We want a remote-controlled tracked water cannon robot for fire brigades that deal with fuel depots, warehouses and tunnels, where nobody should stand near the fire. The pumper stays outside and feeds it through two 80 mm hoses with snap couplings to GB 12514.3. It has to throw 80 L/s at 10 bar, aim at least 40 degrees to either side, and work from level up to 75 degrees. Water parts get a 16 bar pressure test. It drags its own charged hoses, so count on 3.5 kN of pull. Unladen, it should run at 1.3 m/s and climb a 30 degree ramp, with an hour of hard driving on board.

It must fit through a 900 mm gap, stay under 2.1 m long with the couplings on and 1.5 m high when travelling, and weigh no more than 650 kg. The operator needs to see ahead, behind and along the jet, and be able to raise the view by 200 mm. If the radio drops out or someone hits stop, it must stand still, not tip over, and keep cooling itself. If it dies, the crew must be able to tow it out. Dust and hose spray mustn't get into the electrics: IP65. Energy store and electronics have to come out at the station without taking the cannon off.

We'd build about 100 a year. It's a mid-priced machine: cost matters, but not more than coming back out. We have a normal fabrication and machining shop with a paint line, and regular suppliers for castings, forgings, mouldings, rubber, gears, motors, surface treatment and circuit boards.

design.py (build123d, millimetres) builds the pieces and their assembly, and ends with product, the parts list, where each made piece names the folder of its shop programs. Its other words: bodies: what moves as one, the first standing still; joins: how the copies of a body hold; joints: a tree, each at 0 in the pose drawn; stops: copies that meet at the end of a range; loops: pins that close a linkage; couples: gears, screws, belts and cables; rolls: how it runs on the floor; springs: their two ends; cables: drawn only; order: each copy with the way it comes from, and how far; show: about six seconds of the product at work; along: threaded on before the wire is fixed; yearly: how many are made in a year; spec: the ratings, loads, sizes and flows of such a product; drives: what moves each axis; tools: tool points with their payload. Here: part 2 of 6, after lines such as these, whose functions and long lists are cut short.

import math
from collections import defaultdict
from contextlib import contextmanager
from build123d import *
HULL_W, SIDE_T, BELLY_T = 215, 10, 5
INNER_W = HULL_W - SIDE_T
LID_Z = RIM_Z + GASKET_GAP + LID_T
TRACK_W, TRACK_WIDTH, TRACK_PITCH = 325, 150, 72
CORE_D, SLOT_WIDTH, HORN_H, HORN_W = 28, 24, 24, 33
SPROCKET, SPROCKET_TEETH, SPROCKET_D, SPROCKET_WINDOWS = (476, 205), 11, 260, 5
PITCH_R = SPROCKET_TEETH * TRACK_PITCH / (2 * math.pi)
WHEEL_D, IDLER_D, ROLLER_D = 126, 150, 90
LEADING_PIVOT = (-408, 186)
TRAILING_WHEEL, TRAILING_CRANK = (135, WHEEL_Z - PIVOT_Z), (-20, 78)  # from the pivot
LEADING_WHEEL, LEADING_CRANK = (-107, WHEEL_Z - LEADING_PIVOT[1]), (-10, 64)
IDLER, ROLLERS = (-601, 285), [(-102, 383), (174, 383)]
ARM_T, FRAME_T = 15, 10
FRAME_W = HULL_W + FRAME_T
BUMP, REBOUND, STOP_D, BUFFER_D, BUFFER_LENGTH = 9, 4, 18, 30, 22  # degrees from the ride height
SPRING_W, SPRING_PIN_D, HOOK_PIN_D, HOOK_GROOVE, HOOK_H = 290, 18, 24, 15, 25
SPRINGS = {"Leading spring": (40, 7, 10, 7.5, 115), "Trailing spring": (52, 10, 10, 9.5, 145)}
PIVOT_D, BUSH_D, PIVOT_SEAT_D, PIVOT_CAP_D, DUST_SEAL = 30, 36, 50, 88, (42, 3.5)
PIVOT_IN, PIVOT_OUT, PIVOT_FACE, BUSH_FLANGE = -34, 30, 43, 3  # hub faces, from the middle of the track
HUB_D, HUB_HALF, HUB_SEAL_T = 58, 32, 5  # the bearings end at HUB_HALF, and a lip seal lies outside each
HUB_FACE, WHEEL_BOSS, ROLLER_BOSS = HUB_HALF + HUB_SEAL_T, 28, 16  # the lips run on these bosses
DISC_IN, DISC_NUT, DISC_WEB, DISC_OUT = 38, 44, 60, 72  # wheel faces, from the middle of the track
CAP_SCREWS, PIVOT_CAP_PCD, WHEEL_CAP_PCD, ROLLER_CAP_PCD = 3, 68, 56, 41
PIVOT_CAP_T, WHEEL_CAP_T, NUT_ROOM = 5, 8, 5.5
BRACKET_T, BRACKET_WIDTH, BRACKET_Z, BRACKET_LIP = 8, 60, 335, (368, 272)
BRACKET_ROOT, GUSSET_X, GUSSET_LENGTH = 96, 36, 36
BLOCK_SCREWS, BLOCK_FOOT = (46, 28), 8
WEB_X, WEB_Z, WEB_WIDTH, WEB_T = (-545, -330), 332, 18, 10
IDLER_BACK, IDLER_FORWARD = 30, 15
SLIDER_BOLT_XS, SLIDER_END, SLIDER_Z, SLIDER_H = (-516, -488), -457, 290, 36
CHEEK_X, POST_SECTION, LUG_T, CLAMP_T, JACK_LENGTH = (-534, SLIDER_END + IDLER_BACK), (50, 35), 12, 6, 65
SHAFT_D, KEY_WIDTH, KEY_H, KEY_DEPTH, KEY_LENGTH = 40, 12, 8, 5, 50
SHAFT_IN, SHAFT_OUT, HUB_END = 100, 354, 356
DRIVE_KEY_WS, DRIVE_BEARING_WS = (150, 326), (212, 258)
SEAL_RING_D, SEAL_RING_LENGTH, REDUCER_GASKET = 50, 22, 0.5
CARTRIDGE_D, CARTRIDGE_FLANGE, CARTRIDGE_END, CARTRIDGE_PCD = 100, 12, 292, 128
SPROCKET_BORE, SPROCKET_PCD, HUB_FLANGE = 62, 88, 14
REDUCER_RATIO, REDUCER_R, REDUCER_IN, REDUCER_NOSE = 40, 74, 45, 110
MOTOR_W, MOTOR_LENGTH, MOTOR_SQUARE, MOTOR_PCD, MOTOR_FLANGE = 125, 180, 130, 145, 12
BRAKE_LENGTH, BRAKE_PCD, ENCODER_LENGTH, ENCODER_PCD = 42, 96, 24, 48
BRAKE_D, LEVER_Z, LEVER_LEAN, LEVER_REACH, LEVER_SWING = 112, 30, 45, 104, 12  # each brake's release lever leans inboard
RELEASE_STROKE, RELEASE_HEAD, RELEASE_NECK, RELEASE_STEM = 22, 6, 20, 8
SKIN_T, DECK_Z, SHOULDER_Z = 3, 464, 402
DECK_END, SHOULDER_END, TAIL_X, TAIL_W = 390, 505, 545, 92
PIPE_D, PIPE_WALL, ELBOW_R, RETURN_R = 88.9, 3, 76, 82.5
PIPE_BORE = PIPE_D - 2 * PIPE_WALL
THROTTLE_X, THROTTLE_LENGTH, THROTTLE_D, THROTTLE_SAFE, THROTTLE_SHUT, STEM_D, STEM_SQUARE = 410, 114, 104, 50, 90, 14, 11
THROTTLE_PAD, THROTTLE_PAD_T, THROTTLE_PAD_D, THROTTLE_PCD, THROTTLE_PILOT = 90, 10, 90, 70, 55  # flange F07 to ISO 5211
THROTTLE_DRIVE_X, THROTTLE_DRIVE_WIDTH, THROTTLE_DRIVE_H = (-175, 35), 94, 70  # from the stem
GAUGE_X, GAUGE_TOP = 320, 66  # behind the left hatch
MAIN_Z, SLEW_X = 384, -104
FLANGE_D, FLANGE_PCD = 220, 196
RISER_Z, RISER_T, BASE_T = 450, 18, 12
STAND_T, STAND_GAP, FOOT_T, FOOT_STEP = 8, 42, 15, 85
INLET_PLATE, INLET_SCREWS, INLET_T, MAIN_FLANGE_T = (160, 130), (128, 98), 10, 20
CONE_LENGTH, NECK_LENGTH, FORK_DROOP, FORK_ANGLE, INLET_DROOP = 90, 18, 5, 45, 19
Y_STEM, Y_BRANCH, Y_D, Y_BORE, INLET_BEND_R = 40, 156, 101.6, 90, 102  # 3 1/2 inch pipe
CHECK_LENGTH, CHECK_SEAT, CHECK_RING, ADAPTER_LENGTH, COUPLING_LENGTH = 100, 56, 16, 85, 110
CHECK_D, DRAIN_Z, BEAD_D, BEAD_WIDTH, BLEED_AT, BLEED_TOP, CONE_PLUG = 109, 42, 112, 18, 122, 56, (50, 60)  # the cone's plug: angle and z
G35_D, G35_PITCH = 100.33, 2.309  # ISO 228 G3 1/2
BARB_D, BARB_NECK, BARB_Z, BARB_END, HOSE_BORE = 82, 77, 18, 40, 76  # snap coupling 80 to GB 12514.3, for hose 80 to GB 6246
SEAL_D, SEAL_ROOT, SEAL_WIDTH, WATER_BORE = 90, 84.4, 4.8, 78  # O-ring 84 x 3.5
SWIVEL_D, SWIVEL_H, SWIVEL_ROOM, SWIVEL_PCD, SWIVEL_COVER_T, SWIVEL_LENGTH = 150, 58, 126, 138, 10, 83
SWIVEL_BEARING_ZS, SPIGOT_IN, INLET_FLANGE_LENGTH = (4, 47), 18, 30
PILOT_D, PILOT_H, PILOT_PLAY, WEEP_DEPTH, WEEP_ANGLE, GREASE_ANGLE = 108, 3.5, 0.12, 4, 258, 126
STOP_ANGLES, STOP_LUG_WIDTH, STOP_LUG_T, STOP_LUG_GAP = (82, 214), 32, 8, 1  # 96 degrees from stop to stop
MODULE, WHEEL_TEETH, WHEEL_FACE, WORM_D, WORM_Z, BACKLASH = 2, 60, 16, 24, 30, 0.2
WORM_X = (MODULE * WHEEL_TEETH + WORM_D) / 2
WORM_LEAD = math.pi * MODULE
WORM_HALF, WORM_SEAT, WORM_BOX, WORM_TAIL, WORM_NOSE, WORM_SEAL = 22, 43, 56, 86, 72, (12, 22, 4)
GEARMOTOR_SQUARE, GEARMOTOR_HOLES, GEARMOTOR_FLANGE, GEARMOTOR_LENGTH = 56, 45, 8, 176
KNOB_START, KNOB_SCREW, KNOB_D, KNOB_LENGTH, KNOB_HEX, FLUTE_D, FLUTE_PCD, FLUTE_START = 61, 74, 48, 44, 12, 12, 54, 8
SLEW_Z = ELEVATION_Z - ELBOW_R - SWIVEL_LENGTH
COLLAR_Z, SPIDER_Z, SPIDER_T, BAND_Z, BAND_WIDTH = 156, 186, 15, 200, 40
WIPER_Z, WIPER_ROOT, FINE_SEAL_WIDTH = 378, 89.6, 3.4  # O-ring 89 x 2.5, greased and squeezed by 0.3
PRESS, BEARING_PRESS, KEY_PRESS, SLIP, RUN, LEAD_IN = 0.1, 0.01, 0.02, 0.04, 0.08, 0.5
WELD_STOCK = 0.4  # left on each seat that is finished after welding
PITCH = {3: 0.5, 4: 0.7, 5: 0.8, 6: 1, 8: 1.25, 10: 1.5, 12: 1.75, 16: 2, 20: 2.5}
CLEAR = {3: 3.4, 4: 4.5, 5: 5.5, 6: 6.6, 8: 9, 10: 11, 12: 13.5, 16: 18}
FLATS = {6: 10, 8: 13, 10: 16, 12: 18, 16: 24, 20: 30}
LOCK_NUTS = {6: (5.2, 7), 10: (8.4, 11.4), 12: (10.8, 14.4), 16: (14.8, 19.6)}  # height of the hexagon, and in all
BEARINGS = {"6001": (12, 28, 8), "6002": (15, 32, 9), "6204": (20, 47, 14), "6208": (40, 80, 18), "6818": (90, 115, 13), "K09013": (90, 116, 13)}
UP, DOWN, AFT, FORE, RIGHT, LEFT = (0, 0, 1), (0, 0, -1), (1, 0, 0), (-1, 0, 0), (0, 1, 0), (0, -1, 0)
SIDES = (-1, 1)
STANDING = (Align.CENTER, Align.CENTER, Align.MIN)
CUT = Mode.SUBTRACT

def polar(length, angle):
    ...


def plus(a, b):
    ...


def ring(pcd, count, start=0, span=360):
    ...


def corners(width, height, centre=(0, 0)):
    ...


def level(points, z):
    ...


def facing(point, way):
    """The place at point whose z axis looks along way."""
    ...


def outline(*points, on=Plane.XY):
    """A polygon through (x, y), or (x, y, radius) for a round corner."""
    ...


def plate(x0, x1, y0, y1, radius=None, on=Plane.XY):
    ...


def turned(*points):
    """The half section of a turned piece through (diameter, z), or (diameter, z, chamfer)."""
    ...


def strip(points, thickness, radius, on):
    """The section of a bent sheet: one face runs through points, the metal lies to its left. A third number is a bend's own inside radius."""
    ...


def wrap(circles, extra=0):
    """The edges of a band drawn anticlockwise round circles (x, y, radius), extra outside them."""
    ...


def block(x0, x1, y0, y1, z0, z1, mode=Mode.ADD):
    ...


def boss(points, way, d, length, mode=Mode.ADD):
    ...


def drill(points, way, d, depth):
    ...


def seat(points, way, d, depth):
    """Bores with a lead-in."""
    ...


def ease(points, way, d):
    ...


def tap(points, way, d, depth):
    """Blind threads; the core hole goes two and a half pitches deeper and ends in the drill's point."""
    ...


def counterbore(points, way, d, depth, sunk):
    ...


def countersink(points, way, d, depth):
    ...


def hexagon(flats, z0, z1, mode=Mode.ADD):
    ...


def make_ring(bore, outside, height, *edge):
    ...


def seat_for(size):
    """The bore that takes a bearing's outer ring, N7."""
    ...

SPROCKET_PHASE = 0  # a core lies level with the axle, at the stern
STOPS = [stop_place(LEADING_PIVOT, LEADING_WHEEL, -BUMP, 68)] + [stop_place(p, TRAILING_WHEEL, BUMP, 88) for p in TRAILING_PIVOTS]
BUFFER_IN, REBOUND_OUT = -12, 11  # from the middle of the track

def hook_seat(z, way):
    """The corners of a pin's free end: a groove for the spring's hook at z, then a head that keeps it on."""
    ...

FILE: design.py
def make_stop_pin():
    foot, spigot, neck = FRAME_W - TRACK_W, SPRING_PIN_D - 0.3, STOP_D + 0.4
    with BuildPart() as part:
        revolve(turned((0, foot - 9), (spigot, foot - 9, 1), (spigot, foot), (40, foot, 1), (40, foot + 22), (BUFFER_D, foot + 52), (BUFFER_D, BUFFER_IN, 1), (neck, BUFFER_IN), (neck, -BUFFER_IN, 1.5), (0, -BUFFER_IN)), Axis.Z)
    return part.part


def make_rebound_pin():
    """Screwed on once its arm has been swung into place."""
    foot, neck = FRAME_W - TRACK_W, STOP_D + 0.4
    with BuildPart() as part:
        revolve(turned((CLEAR[10], foot), (BUFFER_D, foot, 1), (BUFFER_D, BUFFER_IN, 1), (neck, BUFFER_IN), (neck, REBOUND_OUT, 1), (CLEAR[10], REBOUND_OUT)), Axis.Z)
    return part.part


def make_crank_pin():
    d, end = SPRING_PIN_D - 0.1, ARM_T / 2 + 4
    with BuildPart() as part:
        revolve(turned(*hook_seat(SPRING_W - TRACK_W, -1)[::-1], (HOOK_PIN_D, -ARM_T / 2), (d, -ARM_T / 2), (d, end, 1), (0, end)), Axis.Z)
    return part.part


def fitted_length(spring):
    """Between the middles of the wire in its hooks."""
    return SPRINGS[spring][-1] + HOOK_GROOVE + SPRINGS[spring][1]


def tension_spring(name):
    # The coils are drawn as a tube, and each hook as far as the middle of its wire
    (d, wire, *_), length = SPRINGS[name], fitted_length(name)
    mean = (d - wire) / 2
    with BuildPart() as part:
        with BuildSketch(Plane.XY.offset(mean)):
            with Locations((mean, 0)):
                Circle(wire / 2 - 0.05)
        revolve(axis=Axis((0, 0, mean), RIGHT), revolution_arc=180)
        boss([(mean, 0, mean)], UP, wire - 0.1, HOOK_H - mean)
        mirror(about=Plane.XY.offset(length / 2))
        revolve(turned((d - 2 * wire, HOOK_H), (d, HOOK_H), (d, length - HOOK_H), (d - 2 * wire, length - HOOK_H)), Axis.Z)
        boss([(0, 0, 0)], UP, 2 * d, length, Mode.INTERSECT)
    return part.part


def make_leading_spring():
    return tension_spring("Leading spring")


def make_trailing_spring():
    return tension_spring("Trailing spring")


def swing_arm(wheel, crank, *finger):
    with BuildPart() as part:
        with BuildSketch() as sketch:
            with Locations((0, 0), wheel):
                Circle(41)
            add(Face(Wire(wrap([(0, 0, 24), (*wheel, 22)]))))
            add(Face(Wire(wrap([(0, 0, 28), (*crank, 18), *finger]))))
            fillet([v for v in sketch.vertices() if min(abs(math.dist((v.X, v.Y), c) - 41) for c in ((0, 0), wheel)) < 0.01], 10)
        extrude(amount=ARM_T / 2, both=True)
        for centre, d in (((0, 0), PIVOT_SEAT_D), (wheel, HUB_D), (crank, SPRING_PIN_D)):
            seat(level([centre], ARM_T / 2), DOWN, d, ARM_T)
    return part.part


def make_trailing_arm():
    return swing_arm(TRAILING_WHEEL, TRAILING_CRANK)


def make_leading_arm():
    """A finger on its crank comes down on the bump stop from above, and so ends the rebound too."""
    x, z = (a - b for a, b in zip(STOPS[0], LEADING_PIVOT))
    reach, root, tip = math.hypot(x, z), 28, 10
    angle = math.atan2(z, x) + math.acos((root + BUFFER_D / 2) / reach) - math.acos((root - tip) / reach)
    return swing_arm(LEADING_WHEEL, LEADING_CRANK, (*polar(reach, math.degrees(angle) - REBOUND), tip))


def make_pivot_hub():
    seat, nose = PIVOT_SEAT_D + PRESS, PIVOT_SEAT_D - 0.5
    outside = [(nose, PIVOT_IN, 1), (nose, -ARM_T / 2 - 1), (seat, -ARM_T / 2), (seat, ARM_T / 2), (PIVOT_CAP_D, ARM_T / 2, 1), (PIVOT_CAP_D, PIVOT_FACE, 0.5)]
    with BuildPart() as part:
        revolve(turned((BUSH_D, PIVOT_IN, 0.5), *outside, (50, PIVOT_FACE, 0.5), (50, PIVOT_OUT), (BUSH_D, PIVOT_OUT, 0.5)), Axis.Z)
        tap(level(ring(PIVOT_CAP_PCD, CAP_SCREWS, 90), PIVOT_FACE), DOWN, 4, 8)
    return part.part


def make_pivot_bush():
    with BuildPart() as part:
        revolve(turned((PIVOT_D, -22), (BUSH_D + 0.04, -22, 0.5), (BUSH_D + 0.04, 0), (DUST_SEAL[0], 0), (DUST_SEAL[0], BUSH_FLANGE), (PIVOT_D, BUSH_FLANGE)), Axis.Z)
        drill(level(ring(PIVOT_D - 1, 2), BUSH_FLANGE), DOWN, 3, 22 + BUSH_FLANGE)  # grease grooves
    return part.part


def make_pivot_washer():
    with BuildPart() as part:
        Cylinder(22, 8, align=STANDING)
        countersink([(0, 0, 8)], DOWN, 8, 8)
    return part.part


def pivot_cap_blank():
    with BuildPart() as part:
        revolve(turned((0, 0), (PIVOT_CAP_D, 0), (PIVOT_CAP_D, PIVOT_CAP_T, 1.5), (0, PIVOT_CAP_T)), Axis.Z)
    return part.part


def make_pivot_cap():
    blank = pivot_cap_blank()
    with BuildPart() as part:
        add(blank)
        drill(level(ring(PIVOT_CAP_PCD, CAP_SCREWS, 90), 0), UP, CLEAR[4], PIVOT_CAP_T)
        drill([(0, 0, 0)], UP, 6, PIVOT_CAP_T)  # grease goes in here, and out past the dust seal
    return part.part


def make_wheel_hub():
    seat, width = seat_for("6204"), BEARINGS["6204"][2]
    press, nose, step = HUB_D + PRESS, HUB_D - 0.5, HUB_HALF - width
    outside = [(nose, -HUB_FACE, 1), (nose, -ARM_T / 2 - 1), (press, -ARM_T / 2), (press, ARM_T / 2), (65, ARM_T / 2), (65, 14, 1), (HUB_D, 14), (HUB_D, HUB_FACE, 1)]
    with BuildPart() as part:
        revolve(turned(*outside, (seat, HUB_FACE, 0.5), (seat, step), (41, step), (41, -step), (seat, -step), (seat, -HUB_FACE, 0.5)), Axis.Z)
    return part.part


def axle(size, collar, thread):
    """A live axle: a collar between the bearings, then on each end a seat for the bearing, one for the wheel, and a thread."""
    d, _, width = BEARINGS[size]
    neck, step, end = DISC_NUT - 3, HUB_HALF - width, DISC_NUT + math.ceil(LOCK_NUTS[thread][1]) + 1
    half = [(collar, step, 0.5), (d + BEARING_PRESS, step), (d + BEARING_PRESS, HUB_HALF - 1), (d - SLIP, HUB_HALF), (d - SLIP, neck, 0.5)]
    half += [(thread - 1.5 * PITCH[thread], neck), (thread - 1.5 * PITCH[thread], DISC_NUT), (thread, DISC_NUT), (thread, end, 1.2), (0, end)]
    with BuildPart() as part:
        revolve(turned(*[(p[0], -p[1], *p[2:]) for p in half[::-1]], *half), Axis.Z)
    return part.part


def make_wheel_axle():
    return axle("6204", 26, 16)


def make_roller_axle():
    return axle("6001", 16, 10)


def wheel(d, bore, hub, socket, pcd):
    """One of a pair of discs that run on each side of the track's horns."""
    back = [(bore, HUB_HALF, 0.5), (hub, HUB_HALF, 0.5), (hub, DISC_IN, 0.5), (d, DISC_IN, 2)]
    face = [(d, DISC_OUT, 2), (d - 18, DISC_OUT, 1), (d - 24, DISC_WEB), (socket, DISC_WEB, 0.5), (socket, DISC_NUT), (bore, DISC_NUT, 0.5)]
    with BuildPart() as part:
        revolve(turned(*back, *face), Axis.Z)
        tap(level(ring(pcd, CAP_SCREWS, 90), DISC_WEB), DOWN, 4, 8)
    return part.part


def make_road_wheel():
    return wheel(WHEEL_D, 20, WHEEL_BOSS, 38, WHEEL_CAP_PCD)


def make_idler():
    return wheel(IDLER_D, 20, WHEEL_BOSS, 38, WHEEL_CAP_PCD)


def make_carrier_roller():
    return wheel(ROLLER_D, 12, ROLLER_BOSS, 27, ROLLER_CAP_PCD)


def wheel_cap(d, pcd, room=None):
    with BuildPart() as part:
        revolve(turned((0, 0), (d, 0), (d, WHEEL_CAP_T, 2), (0, WHEEL_CAP_T)), Axis.Z)
        if room:
            drill([(0, 0, 0)], UP, room, NUT_ROOM)
        drill(level(ring(pcd, CAP_SCREWS, 90), 0), UP, CLEAR[4], WHEEL_CAP_T)
    return part.part


def make_wheel_cap():
    return wheel_cap(76, WHEEL_CAP_PCD, 38)


def make_roller_cap():
    return wheel_cap(56, ROLLER_CAP_PCD)


def make_roller_bracket():
    """y runs outboard from the middle of the track."""
    root, lip, low = FRAME_W - TRACK_W, BRACKET_LIP[0] - TRACK_W, BRACKET_LIP[1] - BRACKET_Z
    half = [(BRACKET_ROOT / 2, root), (BRACKET_ROOT / 2, root + GUSSET_LENGTH), (BRACKET_WIDTH / 2, -HUB_HALF), (BRACKET_WIDTH / 2, lip + 1)]
    with BuildPart() as part:
        extrude(strip([(lip, low), (lip, 0), (root, 0)], BRACKET_T, 15, Plane.YZ), BRACKET_ROOT / 2, both=True)
        extrude(outline(*half, *[(-x, y) for x, y in half[::-1]]), -low, both=True, mode=Mode.INTERSECT)
        drill(level(corners(*BLOCK_SCREWS), 0), DOWN, 5, BRACKET_T)
    return part.part


def make_bracket_gusset():
    with BuildPart() as part:
        extrude(outline((0, 0), (GUSSET_LENGTH, 0), (GUSSET_LENGTH, -8), (8, -44), (0, -44)), BRACKET_T / 2, both=True)
    return part.part


def make_roller_block():
    """z along the axle, y up."""
    outside, width = seat_for("6001"), BEARINGS["6001"][2]
    low = BRACKET_Z - ROLLERS[0][1]
    half = [(10, 0), (10, low + BLOCK_FOOT, 8.5), (BRACKET_WIDTH / 2, low + BLOCK_FOOT), (BRACKET_WIDTH / 2, low)]
    with BuildPart() as part:
        with BuildSketch() as sketch:
            Circle(18)
            add(outline(*[(-x, *more) for x, *more in half], *half[::-1]))
            fillet([v for v in sketch.vertices() if abs(abs(v.X) - 10) < 0.01 and v.Y > -18], 8.5)
        extrude(amount=HUB_FACE, both=True)
        drill([(0, 0, HUB_FACE)], DOWN, 24, 2 * HUB_FACE)
        for side in SIDES:
            seat([(0, 0, side * HUB_FACE)], (0, 0, -side), outside, width + HUB_SEAL_T)
        drill([(x, low, z) for x, z in corners(*BLOCK_SCREWS)], RIGHT, CLEAR[5], BLOCK_FOOT)
    return part.part


def make_tension_web():
    """Stiffens the suspension plate over the tensioner, inboard of the track. Lies flat; y runs outboard."""
    with BuildPart() as part:
        extrude(outline((WEB_X[0], 0), (WEB_X[1], 0), (WEB_X[1], WEB_WIDTH, 5), (WEB_X[0], WEB_WIDTH, 5)), WEB_T / 2, both=True)
    return part.part


def make_tension_post():
    """Carries the cheek, 37 below the track's horns; z runs outboard from the suspension plate."""
    with BuildPart() as part:
        Box(*POST_SECTION, TRACK_W - 1.5 * ARM_T - FRAME_W, align=STANDING)
    return part.part


def make_tension_cheek():
    with BuildPart() as part:
        extrude(plate(*CHEEK_X, SLIDER_Z - SLIDER_H / 2, SLIDER_Z + SLIDER_H / 2), ARM_T / 2, both=True)
        drill([(x, SLIDER_Z, ARM_T / 2) for x in SLIDER_BOLT_XS], DOWN, 12, ARM_T)
    return part.part


def make_tension_lug():
    """x runs outboard from the middle of the track."""
    half = SLIDER_H / 2
    with BuildPart() as part:
        extrude(outline((FRAME_W - TRACK_W, -half), (half, -half, 4), (half, half, 4), (FRAME_W - TRACK_W, half)), LUG_T / 2, both=True)
        drill([(0, 0, LUG_T / 2)], DOWN, 12, LUG_T)
    return part.part


def make_idler_slider():
    """About the idler's axle."""
    end, low, high = SLIDER_END - IDLER[0], SLIDER_Z - SLIDER_H / 2 - IDLER[1], SLIDER_Z + SLIDER_H / 2 - IDLER[1]
    front, rear = SLIDER_BOLT_XS[0] - IDLER_BACK - IDLER[0], SLIDER_BOLT_XS[1] + IDLER_FORWARD - IDLER[0]
    with BuildPart() as part:
        with BuildSketch():
            Circle(41)
            add(outline((0, -36), (80, low), (end, low, 3), (end, high, 3), (70, high), (0, 36)))
            with Locations(((front + rear) / 2, (low + high) / 2)):
                SlotCenterToCenter(rear - front, 13, mode=CUT)
        extrude(amount=ARM_T / 2, both=True)
        seat([(0, 0, ARM_T / 2)], DOWN, HUB_D, ARM_T)
    return part.part


def make_clamp_plate():
    with BuildPart() as part:
        extrude(plate(SLIDER_BOLT_XS[0] - 15, SLIDER_BOLT_XS[1] + 15, SLIDER_Z - SLIDER_H / 2, SLIDER_Z + SLIDER_H / 2, 4), CLAMP_T / 2, both=True)
        drill([(x, SLIDER_Z, CLAMP_T / 2) for x in SLIDER_BOLT_XS], DOWN, CLEAR[12], CLAMP_T)
    return part.part


# ======== Track drive. Round pieces have z outboard, from the middle of the robot

MOTOR_SCREWS = ring(MOTOR_PCD, 4, 45)
BRAKE_SCREWS, ENCODER_SCREWS = ring(BRAKE_PCD, 3, 30), ring(ENCODER_PCD, 2)
SEAL_RING_W, REDUCER_FACE = DRIVE_BEARING_WS[1] + BEARINGS["6208"][2], INNER_W - REDUCER_GASKET


def make_sprocket():
    flank = polar(30, 35)
    touch = polar(CORE_D / 2 + 0.5, 125)  # the cores lie on the roots, with play to each side
    with BuildPart() as part:
        with BuildSketch():
            Circle(SPROCKET_D / 2)
            with PolarLocations(PITCH_R + 0.48, SPROCKET_TEETH, SPROCKET_PHASE):
                Circle(CORE_D / 2 + 0.5, mode=CUT)
                add(outline(touch, (touch[0], -touch[1]), (touch[0] + flank[0], -touch[1] - flank[1]), plus(touch, flank)), mode=CUT)
            with PolarLocations(0, SPROCKET_WINDOWS, 180):
                add(outline((70, -16, 8), (98, -24, 8), (98, 24, 8), (70, 16, 8)), mode=CUT)
        extrude(amount=ARM_T / 2, both=True)
        seat([(0, 0, ARM_T / 2)], DOWN, SPROCKET_BORE, ARM_T)
        drill(level(ring(SPROCKET_PCD, 6, 30), ARM_T / 2), DOWN, CLEAR[10], ARM_T)
    return part.part


def make_sprocket_hub():
    start, face, pilot = SEAL_RING_W + SEAL_RING_LENGTH, TRACK_W - ARM_T / 2, SPROCKET_BORE - SLIP
    outside = [(64, start, 1), (64, face - HUB_FLANGE), (112, face - HUB_FLANGE, 1), (112, face, 1), (pilot, face), (pilot, HUB_END, 2)]
    with BuildPart() as part:
        revolve(turned((SHAFT_D, start, 0.5), *outside, (SHAFT_D, HUB_END, 0.5)), Axis.Z)
        block(0, SHAFT_D / 2 + KEY_H - KEY_DEPTH + 0.3, -KEY_WIDTH / 2, KEY_WIDTH / 2, start, HUB_END, CUT)
        drill(level(ring(SPROCKET_PCD, 6, 30), face), DOWN, 10, HUB_FLANGE)
    return part.part


def make_hub_washer():
    with BuildPart() as part:
        revolve(turned((CLEAR[12], 0), (54, 0), (54, 6, 2), (CLEAR[12], 6)), Axis.Z)
    return part.part


def make_drive_shaft(grinding=0):
    (a, b), width = DRIVE_BEARING_WS, BEARINGS["6208"][2]
    slip, seat = SHAFT_D - SLIP, SHAFT_D + BEARING_PRESS + grinding
    inner = [(0, SHAFT_IN), (slip, SHAFT_IN, 1), (slip, a - 1), (seat, a), (seat, a + width), (48, a + width, 0.5)]
    outer = [(48, b, 0.5), (seat, b), (seat, SEAL_RING_W + SEAL_RING_LENGTH - 1), (slip, SEAL_RING_W + SEAL_RING_LENGTH), (slip, SHAFT_OUT, 1), (0, SHAFT_OUT)]
    with BuildPart() as part:
        revolve(turned(*inner, *outer), Axis.Z)
        with BuildSketch(Plane.YZ.offset(SHAFT_D / 2 - KEY_DEPTH)):
            with Locations(*[(0, w) for w in DRIVE_KEY_WS]):
                SlotOverall(KEY_LENGTH, KEY_WIDTH - KEY_PRESS, rotation=90)
        extrude(amount=KEY_H, mode=CUT)
        tap([(0, 0, SHAFT_OUT)], DOWN, 12, 26)
    return part.part


def make_bearing_cartridge():
    seat, width = seat_for("6208"), BEARINGS["6208"][2]
    pilot, face, stop = CARTRIDGE_D - 0.1, HULL_W + CARTRIDGE_FLANGE, DRIVE_BEARING_WS[1] + width
    groove = [(pilot, INNER_W + 3.5), (pilot - 3.9, INNER_W + 3.5), (pilot - 3.9, INNER_W + 7), (pilot, INNER_W + 7)]  # O-ring 95 x 2.5
    outside = [(pilot, INNER_W + 0.5, 1), *groove, (pilot, HULL_W), (150, HULL_W, 0.5), (150, face, 1), (100, face), (100, CARTRIDGE_END, 2)]
    inside = [(68, CARTRIDGE_END, 1), (68, CARTRIDGE_END - 9), (62, CARTRIDGE_END - 9), (62, stop + 2), (72, stop + 2), (72, stop), (seat, stop), (seat, INNER_W + 0.5, 1)]
    with BuildPart() as part:
        revolve(turned(*outside, *inside), Axis.Z)
        drill(level(ring(CARTRIDGE_PCD, 6), face), DOWN, CLEAR[10], CARTRIDGE_FLANGE)
    return part.part


def make_reducer_case():
    """x toward the motor."""
    with BuildPart() as part:
        with BuildSketch(Plane.XY.offset(REDUCER_IN)):
            Circle(REDUCER_R)
            Rectangle(REDUCER_NOSE, 2 * REDUCER_R, align=(Align.MIN, Align.CENTER))
        extrude(amount=REDUCER_FACE - REDUCER_IN)
        boss([(0, 0, REDUCER_FACE)], UP, BEARINGS["6208"][1] - SLIP, DRIVE_BEARING_WS[0] - REDUCER_FACE - 0.3)
        drill([(0, 0, INNER_W + 0.1)], DOWN, 70, INNER_W - SHAFT_IN + 10.2)
        drill([(0, 0, INNER_W)], UP, 56, DRIVE_BEARING_WS[0] - INNER_W)
        drill(level(ring(CARTRIDGE_PCD, 6), REDUCER_FACE), DOWN, 10, 20)
        drill([(REDUCER_NOSE, 0, MOTOR_W)], FORE, 110, 4)
        drill([(REDUCER_NOSE - 5.9, 0, MOTOR_W)], FORE, 40, 50.2)
        drill([(REDUCER_NOSE, 0, MOTOR_W)], FORE, 30, REDUCER_NOSE - 20)
        drill([(REDUCER_NOSE, y, MOTOR_W + z) for y, z in MOTOR_SCREWS], FORE, 8, 20)
    return part.part


def make_reducer_gasket():
    """Seals the holes of the cartridge's screws."""
    with BuildPart() as part:
        revolve(turned((BEARINGS["6208"][1], 0), (2 * REDUCER_R, 0), (2 * REDUCER_R, REDUCER_GASKET), (BEARINGS["6208"][1], REDUCER_GASKET)), Axis.Z)
        drill(level(ring(CARTRIDGE_PCD, 6), 0), UP, CLEAR[10], REDUCER_GASKET)
    return part.part


def make_reducer_output():
    with BuildPart() as part:
        revolve(turned((SHAFT_D, SHAFT_IN - 10), (69.9, SHAFT_IN - 10), (69.9, INNER_W), (SHAFT_D, INNER_W, 1)), Axis.Z)
        block(0, SHAFT_D / 2 + KEY_H - KEY_DEPTH + 0.3, -KEY_WIDTH / 2, KEY_WIDTH / 2, SHAFT_IN - 10, INNER_W, CUT)
    return part.part


# The motor's pieces have z toward the bow, from the reducer's flange.
def make_reducer_input():
    with BuildPart() as part:
        boss([(0, 0, -6)], DOWN, 39.9, 50)
        boss([(0, 0, -6)], DOWN, 24, REDUCER_NOSE - 41.1)
        drill([(0, 0, -6)], DOWN, 22, 46)
        block(0, 13.8, -3, 3, -52, -6, CUT)
    return part.part


def make_motor_stator():
    with BuildPart() as part:
        extrude(plate(-MOTOR_SQUARE / 2, MOTOR_SQUARE / 2, -MOTOR_SQUARE / 2, MOTOR_SQUARE / 2, 10), MOTOR_FLANGE, dir=UP)
        revolve(turned((0, -3.5), (109.96, -3.5, 0.5), (109.96, 0), (122, 0), (122, MOTOR_LENGTH, 3), (0, MOTOR_LENGTH)), Axis.Z)
        block(-22, 22, 55, 82, 110, 165)  # power socket
        revolve(turned((0, -4), (25, -4), (25, 25), (70, 25), (70, 155), (25, 155), (25, MOTOR_LENGTH), (0, MOTOR_LENGTH)), Axis.Z, mode=CUT)
        drill(level(MOTOR_SCREWS, 0), UP, CLEAR[8], MOTOR_FLANGE)
        drill(level(BRAKE_SCREWS, MOTOR_LENGTH), DOWN, 6, 14)
    return part.part


def make_motor_rotor():
    tail = MOTOR_LENGTH + BRAKE_LENGTH + 14
    with BuildPart() as part:
        revolve(turned((0, -50), (21.98, -50, 1), (21.98, -6), (24.95, -6), (24.95, 25.2), (69, 25.2), (69, 154.8), (24.95, 154.8), (24.95, MOTOR_LENGTH + 2), (0, MOTOR_LENGTH + 2)), Axis.Z)
        block(0, 13.5, -3, 3, -46, -10)  # key 6 x 6
        hexagon(17, MOTOR_LENGTH + 2, MOTOR_LENGTH + 18)
        boss([(0, 0, MOTOR_LENGTH + 18)], UP, 10, tail - MOTOR_LENGTH - 18)
    return part.part


def make_brake_body():
    with BuildPart() as part:
        revolve(turned((80, 0), (BRAKE_D, 0), (BRAKE_D, BRAKE_LENGTH, 2), (20, BRAKE_LENGTH), (20, 18.2), (80, 18.2)), Axis.Z)
        drill(level(BRAKE_SCREWS, 0), UP, CLEAR[6], BRAKE_LENGTH)
        drill(level(ENCODER_SCREWS, BRAKE_LENGTH), DOWN, 4, 10)
        for x, y in ring(BRAKE_D, 4, LEVER_LEAN):  # for the lever, left or right
            drill([(x, y, LEVER_Z)], (-x, -y, 0), 6, 8)
    return part.part


def make_brake_lever():
    """A yoke that swings about x and lifts the armature off the disc; the rope pulls at its tip."""
    inner = BRAKE_D / 2 + 4
    with BuildPart() as part:
        revolve(plate(inner, inner + 3, -7, 7, on=Plane.XZ), Axis.Z, 180)
        block(-5, 5, inner, LEVER_REACH + 6, -3, 3)
        for side in SIDES:
            boss([(side * inner, 0, 0)], (side, 0, 0), 16, 4)
            boss([(side * inner, 0, 0)], (-side, 0, 0), 5.9, 11.9)
    return part.part


def make_release_body():
    blank = make_panel_part(32, RELEASE_HEAD, 20, RELEASE_NECK, True)
    with BuildPart() as part:
        add(blank)
        drill([(0, 0, RELEASE_HEAD)], DOWN, RELEASE_STEM, RELEASE_HEAD + RELEASE_NECK)
    return part.part


RELEASE_END = -RELEASE_NECK - RELEASE_STROKE - 8


def make_release_knob():
    """Pulled with 100 N and locked by a twist, it holds both brakes open, and the robot can be pushed or towed. The twist has no joint"""
    stem, collar, top = RELEASE_STEM - RUN, -RELEASE_NECK - RELEASE_STROKE, RELEASE_HEAD + 26
    grip = [(14, RELEASE_HEAD), (14, top - 12), (32, top - 8), (32, top, 2), (0, top)]
    with BuildPart() as part:
        revolve(turned((0, RELEASE_END), (14, RELEASE_END, 1), (14, collar), (stem, collar), (stem, RELEASE_HEAD), *grip), Axis.Z)
    return part.part


def make_brake_disc():
    with BuildPart() as part:
        boss([(0, 0, 2)], UP, 78, 16)
        hexagon(17.05, 2, 18, CUT)
    return part.part

def make_motor_encoder():
    with BuildPart() as part:
        revolve(turned((12, 0), (58, 0), (58, 4), (38, 4), (38, ENCODER_LENGTH, 2), (0, ENCODER_LENGTH), (0, 16), (12, 16)), Axis.Z)
        drill(level(ENCODER_SCREWS, 0), UP, CLEAR[4], 4)
    return part.part


# ======== Water main and inlet. Round pieces have z along their bore

FLANGE_BOLTS = ring(FLANGE_PCD, 6, 50, 312)  # clear of the worm
SWIVEL_SCREWS = ring(SWIVEL_PCD, 6, 60, 264)  # clear of the worm and of the return bend
MAIN_START, MAIN_END = SLEW_X + ELBOW_R, THROTTLE_X - THROTTLE_LENGTH / 2
SPOOL_START, SPOOL_END = MAIN_END + THROTTLE_LENGTH, TAIL_X - SKIN_T - MAIN_FLANGE_T
THROTTLE_BOLTS = ring(THROTTLE_PCD, 4, 45)


def make_elbow(angle, radius, d=PIPE_D, bore=PIPE_BORE):
    """A butt-weld fitting. It starts along z and turns toward x."""
    with BuildPart() as part:
        with BuildSketch():
            Circle(d / 2)
            Circle(bore / 2, mode=CUT)
        revolve(axis=Axis((radius, 0, 0), RIGHT), revolution_arc=angle)
    return part.part


def make_main_pipe():
    with BuildPart() as part:
        revolve(turned((PIPE_BORE, 0), (PIPE_D, 0), (PIPE_D, MAIN_END - MAIN_START), (PIPE_BORE, MAIN_END - MAIN_START)), Axis.Z)
        drill([(-PIPE_D / 2, 0, GAUGE_X - MAIN_START)], AFT, 24, PIPE_D / 2)
    return part.part


def make_tail_spool():
    return make_ring(PIPE_BORE, PIPE_D, SPOOL_END - SPOOL_START)


# The throttle's pieces have x along the main and z along the stem.
def make_throttle_body():
    half, pad = THROTTLE_LENGTH / 2, THROTTLE_PAD - THROTTLE_PAD_T
    wall = [(half, PIPE_BORE / 2), (half, PIPE_D / 2), (half - 20, PIPE_D / 2), (half - 35, THROTTLE_D / 2)]
    with BuildPart() as part:
        revolve(outline(*wall, *[(-x, r) for x, r in wall[::-1]]), Axis.X)
        boss([(0, 0, PIPE_D / 2)], UP, 36, pad - PIPE_D / 2)
        boss([(0, 0, pad)], UP, THROTTLE_PAD_D, THROTTLE_PAD_T)
        seat([(0, 0, THROTTLE_PAD)], DOWN, THROTTLE_PILOT, 3.5)
        drill([(0, 0, THROTTLE_PAD)], DOWN, STEM_D, THROTTLE_PAD + THROTTLE_D / 2 - 4)
        drill(level(THROTTLE_BOLTS, pad), UP, CLEAR[8], THROTTLE_PAD_T)
    return part.part


def stem_square(z, play=0):
    half = STEM_SQUARE / 2 - play
    return plate(-half, half, -half, half, 2.5, on=Plane.XY.offset(z))


def make_throttle_disc():
    foot = 4.1 - THROTTLE_D / 2
    with BuildPart() as part:
        Sphere((PIPE_BORE - RUN) / 2, rotation=(90, 0, 0))
        Box(PIPE_D, 8, PIPE_D, mode=Mode.INTERSECT)
        boss([(0, 0, foot)], UP, STEM_D - RUN, THROTTLE_PAD - foot)
        extrude(stem_square(THROTTLE_PAD, SLIP), 18, dir=UP)
    return part.part


def make_throttle_drive():
    half = THROTTLE_DRIVE_WIDTH / 2
    with BuildPart() as part:
        extrude(plate(*THROTTLE_DRIVE_X, -half, half, 10, on=Plane.XY.offset(THROTTLE_PAD)), THROTTLE_DRIVE_H, dir=UP)
        boss([(0, 0, THROTTLE_PAD)], DOWN, THROTTLE_PILOT - RUN, 3)
        drill([(0, 0, THROTTLE_PAD - 3)], UP, 20, 5)
        drill([(0, 0, THROTTLE_PAD + 1)], UP, 30, 40)
        drill(level(THROTTLE_BOLTS, THROTTLE_PAD), UP, 8, 14)
    return part.part


def make_throttle_output():
    with BuildPart() as part:
        boss([(0, 0, THROTTLE_PAD + 1.1)], UP, 30 - RUN, 39.8)
        extrude(stem_square(THROTTLE_PAD), 20, dir=UP, mode=CUT)
    return part.part


def make_gauge_socket():
    """z from the axis of the main."""
    with BuildPart() as part:
        revolve(turned((12, 40), (23.8, 40, 0.5), (23.8, PIPE_D / 2), (34, PIPE_D / 2, 0.5), (34, GAUGE_TOP, 0.5), (20, GAUGE_TOP), (20, GAUGE_TOP - 18), (12, GAUGE_TOP - 18)), Axis.Z)
    return part.part


def make_riser_flange(stock=0):
    """stock: what is left on the face and in the seal's bore until the main is welded."""
    socket, top, bore = MAIN_Z + ELBOW_R - RISER_Z, RISER_T + stock, SEAL_D - 2 * stock
    land = [(bore, socket + 2), (SEAL_D - 2 * WELD_STOCK, socket + 2)] * (stock < WELD_STOCK) + [(SEAL_D - 2 * WELD_STOCK, socket + 1)]  # the wheel stops short of the floor
    inside = [(SEAL_D + 2 + stock, top), (bore, RISER_T - 2 - 2 * stock), *land, (PIPE_BORE, socket + 1), (PIPE_BORE, socket), (90, socket)]
    with BuildPart() as part:
        revolve(turned((95, 0), (FLANGE_D, 0, 1), (FLANGE_D, top, 1 + stock), *inside), Axis.Z)
        drill(level(FLANGE_BOLTS, 0), UP, 10, top)
    return part.part


def make_stand_plate():
    low, top = LID_Z + FOOT_T, RISER_Z
    half = [(56, 340, 10), (56, top), (90, top), (208, low + 20), (208, low), (170, low), (160, LID_Z + 3)]
    with BuildPart() as part:
        extrude(outline(*[(-p[0], *p[1:]) for p in half[::-1]], *half), STAND_T / 2, both=True)
    return part.part


def make_stand_foot():
    with BuildPart() as part:
        extrude(plate(-FOOT_STEP - 16, FOOT_STEP + 16, -17, 17, 4), FOOT_T, dir=UP)
        drill([(k * FOOT_STEP, 0, 0) for k in (-1, 0, 1)], UP, CLEAR[8] + 1, FOOT_T)
    return part.part


def inlet_plate(thickness, bore, holes):
    with BuildPart() as part:
        with BuildSketch():
            RectangleRounded(*INLET_PLATE, 12)
        extrude(amount=thickness)
        drill([(0, 0, 0)], UP, bore, thickness)
        drill(level(corners(*INLET_SCREWS), 0), UP, holes, thickness)
    return part.part


def make_main_flange():
    blank = inlet_plate(MAIN_FLANGE_T, 83, 10)
    with BuildPart() as part:
        add(blank)
        drill([(0, 0, MAIN_FLANGE_T)], DOWN, SEAL_D, 15)
        ease([(0, 0, MAIN_FLANGE_T)], DOWN, SEAL_D)
    return part.part


def make_inlet_flange():
    return inlet_plate(INLET_T, 100.5, CLEAR[10])


def seal_spigot(tip, d, stock=0):
    """The corners of a spigot from its tip up past the groove of an O-ring 84 x 3.5."""
    d, root = d + 2 * stock, SEAL_ROOT + 2 * stock
    return [(WATER_BORE, tip, 0.5), (d, tip, 1 + stock), (d, tip + 3), (root, tip + 3), (root, tip + 3 + SEAL_WIDTH), (d, tip + 3 + SEAL_WIDTH)]


def cone_plug(radius):
    return (*polar(radius, CONE_PLUG[0]), CONE_PLUG[1])


def make_inlet_cone():
    pilot = SEAL_D - 2 * RUN
    outside = [(pilot, 1), (100, 1), (100, INLET_T), (128, INLET_T), (128, INLET_T + 14), (108, CONE_LENGTH, 1)]
    with BuildPart() as part:
        revolve(turned(*seal_spigot(-17, pilot), *outside, (Y_BORE, CONE_LENGTH), (WATER_BORE, 30)), Axis.Z)
        drill([cone_plug(WATER_BORE / 2)], (*polar(1, CONE_PLUG[0]), 0), 12, 30)
    return part.part


def make_inlet_neck():
    """Mitred at its start."""
    with BuildPart() as part:
        revolve(turned((Y_BORE, -20), (Y_D, -20), (Y_D, NECK_LENGTH), (Y_BORE, NECK_LENGTH)), Axis.Z)
        split(bisect_by=Plane((0, 0, 0), z_dir=(-math.sin(math.radians(FORK_DROOP)), 0, math.cos(math.radians(FORK_DROOP)))), keep=Keep.TOP)
    return part.part


def fork_ways():
    return [(*polar(1, side * FORK_ANGLE), 0) for side in SIDES]


def fork_legs(d, extra=0):
    """The two branches and the stem, mitred to each other. They lie in the xy plane about the crotch; the stem points to -x."""
    legs = []
    for side, way in zip(SIDES, fork_ways()):
        with BuildPart() as branch:
            boss([Vector(way) * -55], way, d, Y_BRANCH + 55 + extra)
            split(bisect_by=Plane.XZ, keep=Keep.TOP if side < 0 else Keep.BOTTOM)
            split(bisect_by=Plane((0, 0, 0), z_dir=(*polar(1, side * FORK_ANGLE / 2), 0)), keep=Keep.TOP)
        legs.append(branch.part)
    with BuildPart() as stem:
        boss([(-Y_STEM - extra, 0, 0)], AFT, d, Y_STEM + extra + 30)
        extrude(outline((0, 0), polar(80, 90 + FORK_ANGLE / 2), (60, 80), (60, -80), polar(80, -90 - FORK_ANGLE / 2)), d, both=True, mode=CUT)
    return legs + [stem.part]


def fork_ends():
    return [facing(Vector(way) * Y_BRANCH, way) for way in fork_ways()] + [facing((-Y_STEM, 0, 0), FORE)]


def bleed_bosses():
    return [(*polar(BLEED_AT, side * FORK_ANGLE), BLEED_TOP) for side in SIDES]


def fork_trim():
    """The bead at each end of the fork, and the boss on each branch."""
    rise, root = (BEAD_D - Y_D) / 2, Y_D - 2
    with BuildPart() as bead:
        revolve(turned((root, -1), (BEAD_D, -2 - rise), (BEAD_D, rise - BEAD_WIDTH), (root, -1 - BEAD_WIDTH)), Axis.Z)
    with BuildPart() as pad:
        revolve(turned((0, 0), (22, 0), (28, Y_BORE / 2 + 1 - BLEED_TOP), (0, Y_BORE / 2 + 1 - BLEED_TOP)), Axis.Z)
    return [end * bead.part for end in fork_ends()] + [Pos(point) * pad.part for point in bleed_bosses()]


def make_inlet_fork():
    outside, bores = fork_legs(Y_D) + fork_trim(), fork_legs(Y_BORE)
    with BuildPart() as part:
        add(outside)
        add(bores, mode=CUT)
        drill(bleed_bosses(), DOWN, 12, BLEED_TOP)
    return part.part


def make_bleed_screw():
    """Seals on its taper thread."""
    with BuildPart() as part:
        revolve(turned((0, -10), (12, -10, 0.6), (12, 2), (0, 2)), Axis.Z)
        hexagon(14, 2, 9)
    return part.part


def thread_nose(d, start, length, way):
    """The corners of a male thread from its shoulder to its tip; the relief holds an O-ring of 3.5."""
    return [(d - 4, start), (d - 4, start + way * 5), (d, start + way * 5), (d, start + way * length, 1.5)]


def thread_mouth(d, start, length, way):
    """The corners of the female thread for it, from the mouth with the O-ring's seat to the relief."""
    return [(d + 1.6, start, 0.8), (d + 1.6, start + way * 6), (d, start + way * 6), (d, start + way * (length - 4)), (d + 1, start + way * (length - 4)), (d + 1, start + way * length)]


def make_check_housing():
    outside = [(Y_D, 0), (116, 7), (116, 18), (CHECK_D, 18), (CHECK_D, CHECK_LENGTH - 18), (116, CHECK_LENGTH - 18), (116, CHECK_LENGTH, 2)]
    inside = [*thread_mouth(G35_D, CHECK_LENGTH, CHECK_LENGTH - CHECK_SEAT - CHECK_RING, -1), (97, CHECK_SEAT + CHECK_RING), (97, CHECK_SEAT), (92, CHECK_SEAT), (92, 8), (Y_BORE, 0)]
    with BuildPart() as part:
        revolve(turned(*outside, *inside), Axis.Z)
        drill([(-CHECK_D / 2, 0, DRAIN_Z)], AFT, 12, 12)  # drains the main against frost
    return part.part


FLAP_PIN = (37, 0, -4)


def make_check_seat():
    with BuildPart() as part:
        revolve(turned((62, 0), (96.8, 0), (96.8, CHECK_RING), (76, CHECK_RING)), Axis.Z)
        for side in SIDES:
            block(33, 41, side * 8.2, side * 13, -8, 0)
        drill([(FLAP_PIN[0], -13, FLAP_PIN[2])], RIGHT, 4, 26)
    return part.part


def make_check_flap():
    with BuildPart() as part:
        boss([(0, 0, 0)], DOWN, 66, 3)
        block(28, FLAP_PIN[0], -8, 8, -6, -2)
        boss([(FLAP_PIN[0], -8, FLAP_PIN[2])], RIGHT, 7, 16)
        boss([(FLAP_PIN[0], -13, FLAP_PIN[2])], RIGHT, 3.9, 26)
    return part.part


def make_hose_adapter():
    """The male half of a snap coupling: thread, spanner flats, release ring and barb. The ring is drawn in one with it"""
    reach, mouth = CHECK_LENGTH - CHECK_SEAT - CHECK_RING, ADAPTER_LENGTH
    body = [(110, 0, 1), (110, 16, 2), (92, 16), (92, 34), (100, 34), (100, 44), (92, 44), (92, 62)]
    release = [(104, 62, 2), (104, mouth - 9, 1), (BARB_D, mouth - 9), (BARB_D, mouth + 8), (BARB_NECK, mouth + 8)]
    barb = [(BARB_NECK, mouth + BARB_Z), (BARB_D, mouth + BARB_Z), (BARB_D, mouth + BARB_END - 8), (BARB_NECK, mouth + BARB_END), (70, mouth + BARB_END)]
    with BuildPart() as part:
        revolve(turned((76, -reach, 1), *thread_nose(G35_D, 0, reach, -1)[::-1], *body, *release, *barb, (70, 44), (76, 16)), Axis.Z)
        with PolarLocations(57.5, 8):
            Box(10, 40, 16, align=STANDING, mode=CUT)
    return part.part


def make_hose_coupling():
    """The female half, with the tail that the hose is bound on. It is pushed on, swivels, and comes off when the release ring spreads its three pawls; their springs and the lip seal are not drawn"""
    grip = [p for z in (14, 32, 50) for p in ((106, z), (99, z), (99, z + 6), (106, z + 6))]
    ribs = [p for z in (82, 96) for p in ((HOSE_BORE, z), (HOSE_BORE - 3, z), (HOSE_BORE - 3, z + 7), (HOSE_BORE, z + 7))]
    outside, bore = [(106, 0, 2), *grip, (106, 62, 2), (90, 74), (HOSE_BORE, 76), *ribs, (HOSE_BORE, COUPLING_LENGTH, 1.5)], BARB_D + 0.3
    with BuildPart() as pawl:
        revolve(turned((bore + 2, 9), (bore + 2, BARB_Z), (BARB_NECK + 0.3, BARB_Z), (BARB_NECK + 0.3, BARB_Z - 2)), Axis.Z, 50)
    with BuildPart() as part:
        revolve(turned(*outside, (66, COUPLING_LENGTH, 1), (66, 70), (70, BARB_END), (bore, BARB_END), (bore, 0, 2)), Axis.Z)
        with PolarLocations(0, 3):
            add(pawl.part)
    return part.part


# ======== Monitor

SWIVEL_GRIP = 12.5  # under the heads of the tie screws
WHEEL_BORE = BEARINGS["6818"][0] + 2 * RUN  # it passes over a bearing seat
NOSE_D, SHOULDER_D, STOP_SCREWS = SEAL_D - 0.4, 97, [polar(SWIVEL_PCD / 2, angle) for angle in STOP_ANGLES]
COVER_SEAL_Z, SEAL_TRACK_END, CLIP_ROOT, CLIP_GROOVE = SWIVEL_H + SWIVEL_COVER_T - 3.5, SWIVEL_H + SWIVEL_COVER_T - 1, 86.5, 3.1


def swivel_seat(top, stock=0):
    """The corners from the face that carries the housing, over the pilot that centres it, and down the lead-in into the seal's bore."""
    d, bore = PILOT_D - PILOT_PLAY + 2 * stock, SEAL_D - 2 * stock
    pilot = [(d, top + stock), (d, top + PILOT_H, 0.5 + stock), (100, top + PILOT_H), (100, top)]
    return [*pilot, (SEAL_D + 3, top), (SEAL_D + 3, top - 5.5), (bore, top - 9.5 - 2.5 * stock), (bore, top - SPIGOT_IN - 1), (WATER_BORE, top - SPIGOT_IN - 1)]


def weep(top):
    """What passes the seal runs out here, and not into the bearings."""
    drill([(*polar(SEAL_D / 2, WEEP_ANGLE), top - WEEP_DEPTH)], (*polar(1, WEEP_ANGLE), 0), 3, (SWIVEL_D - SEAL_D) / 2)


def make_monitor_base():
    top, nose = SLEW_Z - RISER_Z - RISER_T, MAIN_Z + ELBOW_R + 1.5 - RISER_Z - RISER_T
    d = SEAL_D - 2 * RUN
    seal = [(WATER_BORE, nose, 0.5), (SEAL_ROOT, nose, 0.5), (SEAL_ROOT, nose + SEAL_WIDTH), (d, nose + SEAL_WIDTH), (d, 0)]
    outside = [(FLANGE_D, 0, 0.5), (FLANGE_D, BASE_T, 2), (SWIVEL_D, BASE_T), (SWIVEL_D, top, 0.5)]
    with BuildPart() as part:
        revolve(turned(*seal, *outside, *swivel_seat(top)), Axis.Z)
        weep(top)
        drill(level(FLANGE_BOLTS, 0), UP, CLEAR[10], BASE_T)
        counterbore(level(SWIVEL_SCREWS, 0), UP, 6, top, top - SWIVEL_GRIP)
    return part.part


def make_swivel_flange(stock=0):
    """stock: what is left on face, pilot and bore until the return bend is welded on."""
    back = -INLET_FLANGE_LENGTH
    with BuildPart() as part:
        revolve(turned((WATER_BORE, back), (PIPE_D + 1, back), (104, -20), (SWIVEL_D, -20, 3), (SWIVEL_D, stock, 0.5 + stock), *swivel_seat(0, stock)), Axis.Z)
        weep(0)
        counterbore(level(SWIVEL_SCREWS, -20), UP, 6, 20, 20 - SWIVEL_GRIP)
    return part.part


def worm_box_screws():
    return [(x, WORM_BOX, z) for x, z in corners(GEARMOTOR_HOLES, GEARMOTOR_HOLES, (WORM_X, WORM_Z))]


def swivel_plan():
    with BuildSketch() as sketch:
        Circle(SWIVEL_D / 2)
        add(outline((0, -WORM_BOX), (WORM_X + 29, -WORM_BOX, 5), (WORM_X + 29, WORM_BOX, 2), (0, WORM_BOX)))
        fillet([v for v in sketch.vertices() if abs(math.hypot(v.X, v.Y) - SWIVEL_D / 2) < 0.01 and v.X > 0], 11)
    return sketch.sketch


def make_swivel_housing():
    outside, width = seat_for("6818"), BEARINGS["6818"][2]
    low, step, plan = SWIVEL_BEARING_ZS[0], SWIVEL_BEARING_ZS[0] + width, swivel_plan()
    with BuildPart() as part:
        extrude(plan, SWIVEL_H)
        block(WORM_X - 29, WORM_X, WORM_BOX, SWIVEL_D, 0, SWIVEL_H, CUT)
        drill([(0, 0, 0)], UP, PILOT_D, low)
        seat([(0, 0, step)], DOWN, outside, width)
        seat([(0, 0, SWIVEL_H)], DOWN, SWIVEL_ROOM, SWIVEL_H - step)
        seat([(WORM_X, WORM_BOX, WORM_Z)], LEFT, seat_for("6002"), WORM_BOX + WORM_SEAT + BEARINGS["6002"][2])
        seat([(WORM_X, -WORM_BOX, WORM_Z)], RIGHT, WORM_SEAL[1], WORM_BOX - WORM_SEAT)
        drill(level(SWIVEL_SCREWS, 0), UP, CLEAR[6], SWIVEL_H)
        tap(worm_box_screws(), LEFT, 5, 9)
        drill([(0, 0, WORM_Z)], (*polar(1, GREASE_ANGLE), 0), 6, SWIVEL_D)
    return part.part


def make_swivel_cover():
    """Holds the four-point bearing, which takes the water's thrust, and an O-ring 97 x 2.5 that keeps run-off out."""
    seat, width, pilot, bore = seat_for("K09013"), BEARINGS["K09013"][2], SWIVEL_ROOM - PILOT_PLAY, SHOULDER_D + 1
    low, step, top = SWIVEL_BEARING_ZS[1], SWIVEL_BEARING_ZS[1] + width, SWIVEL_H + SWIVEL_COVER_T
    a, b, root = COVER_SEAL_Z + FINE_SEAL_WIDTH / 2, COVER_SEAL_Z - FINE_SEAL_WIDTH / 2, SHOULDER_D + 4.4
    inside = [(bore, top, 0.5), (bore, a), (root, a), (root, b), (bore, b), (bore, step + 1), (108, step + 1), (108, step), (seat, step)]
    with BuildPart() as part:
        revolve(turned((seat, low, 0.5), (pilot, low, 1), (pilot, SWIVEL_H), (SWIVEL_D, SWIVEL_H, 0.5), (SWIVEL_D, top, 0.5), *inside), Axis.Z)
        drill(level(SWIVEL_SCREWS + STOP_SCREWS, top), DOWN, 6, SWIVEL_COVER_T)
    return part.part


def make_stop_lug():
    """Turns with the spigot between the heads of two screws in the cover."""
    with BuildPart() as part:
        extrude(outline((0, -STOP_LUG_WIDTH / 2), (72, -STOP_LUG_WIDTH / 2, 3), (72, STOP_LUG_WIDTH / 2, 3), (0, STOP_LUG_WIDTH / 2)), STOP_LUG_T, dir=UP)
        drill([(0, 0, 0)], UP, SHOULDER_D, STOP_LUG_T)
    return part.part


def make_swivel_spigot(stock=0):
    """stock: what is left on the bearings' seat and the seals' tracks until lug and elbow are welded on."""
    d, _, width = BEARINGS["6818"]
    low, step = SWIVEL_BEARING_ZS[0], SWIVEL_BEARING_ZS[1] + width - stock
    nose, seat, track = (size + 2 * stock for size in (NOSE_D, d + BEARING_PRESS, SHOULDER_D))
    clip = [(nose, low - CLIP_GROOVE), (CLIP_ROOT, low - CLIP_GROOVE), (CLIP_ROOT, low), (seat, low)]  # the groove of DIN 471 90 x 3
    shoulder = [(seat, step), (track, step, 0.8 + 2 * stock)] + [(track, SEAL_TRACK_END), (SHOULDER_D, SEAL_TRACK_END)] * (stock > 0)
    end = [(SHOULDER_D, SWIVEL_LENGTH - 6), (PIPE_D + 1, SWIVEL_LENGTH - 2), (PIPE_D + 1, SWIVEL_LENGTH), (WATER_BORE, SWIVEL_LENGTH)]
    with BuildPart() as part:
        revolve(turned(*seal_spigot(-SPIGOT_IN, NOSE_D, stock), *clip, *shoulder, *end), Axis.Z)
        with BuildSketch(Plane.YZ.offset(d / 2 - 3)):
            with Locations((0, WORM_Z + 2)):
                SlotOverall(22, 8 - KEY_PRESS, rotation=90)
        extrude(amount=5, mode=CUT)
    return part.part


def make_circlip():
    with BuildPart() as part:
        revolve(turned((CLIP_ROOT, 0), (97, 0), (97, 3), (CLIP_ROOT, 3)), Axis.Z)
        block(0, 60, -3, 3, 0, 3, CUT)
    return part.part


def wheel_flank(u, radius, side):
    """Where the worm, u off the wheel's middle plane, cuts a flank at that radius: the angle from the middle of the gap."""
    pitch_r, low, high = MODULE * WHEEL_TEETH / 2, 4, WORM_D
    rack = lambda x: MODULE / 2 * math.atan2(u, x) + side * (WORM_LEAD / 4 + BACKLASH / 2 - (math.hypot(x, u) - WORM_D / 2) * math.tan(math.radians(20)))
    for _ in range(30):  # x runs from the worm's axis toward the wheel's; the normal at the contact passes through the pitch point
        x = (low + high) / 2
        y = (WORM_D / 2 - x) * 0.002 / (rack(x + 0.001) - rack(x - 0.001))
        low, high = (x, high) if math.hypot(WORM_X - x, y) > radius and WORM_X - x > pitch_r - 2.5 * MODULE else (low, x)
    return math.degrees(math.atan2(y, WORM_X - x) - (y - rack(x)) / pitch_r)


def wheel_section(u):
    """The teeth of the worm wheel, whose roots and tips wrap round the worm; in the middle plane a gap looks along +x."""
    root = WORM_X - math.sqrt((WORM_D / 2 + 1.25 * MODULE) ** 2 - u**2)
    tip = min(WORM_X - math.sqrt((WORM_D / 2 - MODULE) ** 2 - u**2), SWIVEL_ROOM / 2 - 0.5)
    gap = [[(r, wheel_flank(u, r, side)) for r in (root, (root + tip) / 2, tip)[::side]] for side in SIDES]
    flanks = [[Vector(*polar(r, angle + k * 360 / WHEEL_TEETH), WORM_Z + u) for r, angle in flank] for k in range(WHEEL_TEETH) for flank in gap]
    return Wire([e for a, b in zip(flanks, flanks[1:] + flanks[:1]) for e in (Edge.make_three_point_arc(*a), Edge.make_line(a[-1], b[0]))])


def make_worm_wheel():
    low, high = SWIVEL_BEARING_ZS[0] + BEARINGS["6818"][2], SWIVEL_BEARING_ZS[1]
    a, b = WORM_Z - WHEEL_FACE / 2, WORM_Z + WHEEL_FACE / 2
    with BuildPart() as part:
        revolve(turned((0, low), (97.5, low), (97.5, low + 1), (106, a), (106, b), (97.5, high - 1), (97.5, high), (0, high)), Axis.Z)
        add(Solid.make_loft([wheel_section(k * WHEEL_FACE / 4) for k in range(-2, 3)]))
        seat([(0, 0, high)], DOWN, WHEEL_BORE, high - low)
        block(0, BEARINGS["6818"][0] / 2 + 2.3, -4, 4, 0, SWIVEL_H, CUT)
    return part.part


def worm_blank(grinding=0):
    d, _, width = BEARINGS["6002"]
    seat, neck, end, tip = d + BEARING_PRESS + grinding, 18.6, WORM_SEAT + width, WORM_D + 2 * MODULE
    tail = [(0, -WORM_TAIL), (12 - SLIP, -WORM_TAIL, 0.5), (12 - SLIP, -end), (seat, -end, 0.5 + grinding / 2), (seat, -WORM_SEAT), (neck, -WORM_SEAT), (neck, -WORM_HALF), (tip, 3 - WORM_HALF)]
    nose = [(tip, WORM_HALF - 3), (neck, WORM_HALF), (neck, WORM_SEAT), (seat, WORM_SEAT), (seat, end, 0.5 + grinding / 2), (10 - SLIP, end), (10 - SLIP, WORM_NOSE, 0.5), (0, WORM_NOSE)]
    with BuildPart() as part:
        revolve(turned(*tail, *nose), Axis.Z)
    return part.part


def make_worm():
    """One right-hand start; at z = 0 the groove looks along +x."""
    flank = lambda r: WORM_LEAD / 4 + (r - WORM_D / 2) * math.tan(math.radians(20))
    root, out = WORM_D / 2 - 1.25 * MODULE, WORM_D / 2 + MODULE + 0.3
    groove = outline((root, -flank(root)), (out, -flank(out)), (out, flank(out)), (root, flank(root)), on=Plane.XZ)
    with BuildPart() as turn:
        sweep(groove, Edge.make_helix(WORM_LEAD, WORM_LEAD, WORM_D / 2), is_frenet=True)
    blank, turns = worm_blank(), math.ceil(WORM_HALF / WORM_LEAD + 0.5)
    with BuildPart() as part:
        add(blank)
        for k in range(-turns, turns):
            add(Pos(0, 0, k * WORM_LEAD) * turn.part, mode=CUT)
        block(4, 8, -8, 8, WORM_NOSE - 16, WORM_NOSE, CUT)
        block(5, 8, -8, 8, -WORM_TAIL, -WORM_TAIL + 20, CUT)
    return part.part


def knob_blank():
    end = KNOB_START + KNOB_LENGTH
    with BuildPart() as part:
        revolve(turned((12, KNOB_START, 0.5), (KNOB_D, KNOB_START, 2), (KNOB_D, end - KNOB_HEX, 2), (28, end - KNOB_HEX), (28, end, 1), (0, end), (0, WORM_TAIL + 4), (12, WORM_TAIL + 4)), Axis.Z)
    return part.part


def make_hand_knob():
    """Fluted for a glove; the hexagon takes the 24 mm ratchet of the wheel nuts, for a barrel full of water."""
    end, blank = KNOB_START + KNOB_LENGTH, knob_blank()
    with BuildPart() as part:
        add(blank)
        drill(level(ring(FLUTE_PCD, 6, 30), KNOB_START + FLUTE_START), UP, FLUTE_D, KNOB_LENGTH)
        with PolarLocations(FLATS[16] / 2 + 4, 6, 30):
            block(-4, 4, -10, 10, end - KNOB_HEX, end, CUT)
        drill([(KNOB_D / 2, 0, KNOB_SCREW)], FORE, 6, KNOB_D / 2)
    return part.part


def make_gearmotor_case(gear, motor, encoder):
    """z runs back from the flange's face; each section is (diameter, where it ends)."""
    half = GEARMOTOR_SQUARE / 2
    with BuildPart() as part:
        extrude(plate(-half, half, -half, half, 4), GEARMOTOR_FLANGE, dir=UP)
        revolve(turned((0, -4), (31.96, -4, 0.5), (31.96, 0), (gear[0], 0), gear, (motor[0], gear[1]), motor, (encoder[0], motor[1]), (*encoder, 4), (0, encoder[1])), Axis.Z)
        revolve(turned((0, -4), (27, -4), (27, -3), (14, -3), (14, 0.9), (20, 0.9), (20, 30.1), (0, 30.1)), Axis.Z, mode=CUT)
        drill(level(corners(GEARMOTOR_HOLES, GEARMOTOR_HOLES), 0), UP, CLEAR[5], GEARMOTOR_FLANGE)
    return part.part


def make_gearmotor_output():
    """A hollow shaft with a flat, for a 10 mm shaft."""
    with BuildPart() as part:
        boss([(0, 0, 1)], UP, 19.9, 29)
        with BuildSketch():
            Circle(5)
            add(plate(4.03, 6, -6, 6), mode=CUT)
        extrude(amount=20, mode=CUT)
    return part.part


def make_barrel():
    with BuildPart() as part:
        revolve(turned((WATER_BORE, ELBOW_R), (PIPE_D + 1, ELBOW_R), (96, ELBOW_R + 10), (96, COLLAR_Z, 1), *thread_nose(90, COLLAR_Z, SPIDER_Z - COLLAR_Z, 1), (WATER_BORE, SPIDER_Z, 0.5)), Axis.Z)
    return part.part


def make_spider():
    with BuildPart() as part:
        with BuildSketch() as sketch:
            Circle(43.3)
            Circle(37, mode=CUT)
            Circle(14)
            with PolarLocations(25, 3):
                Rectangle(28, 8)
            Circle(12.5 / 2, mode=CUT)
        extrude(amount=SPIDER_T)
    return part.part
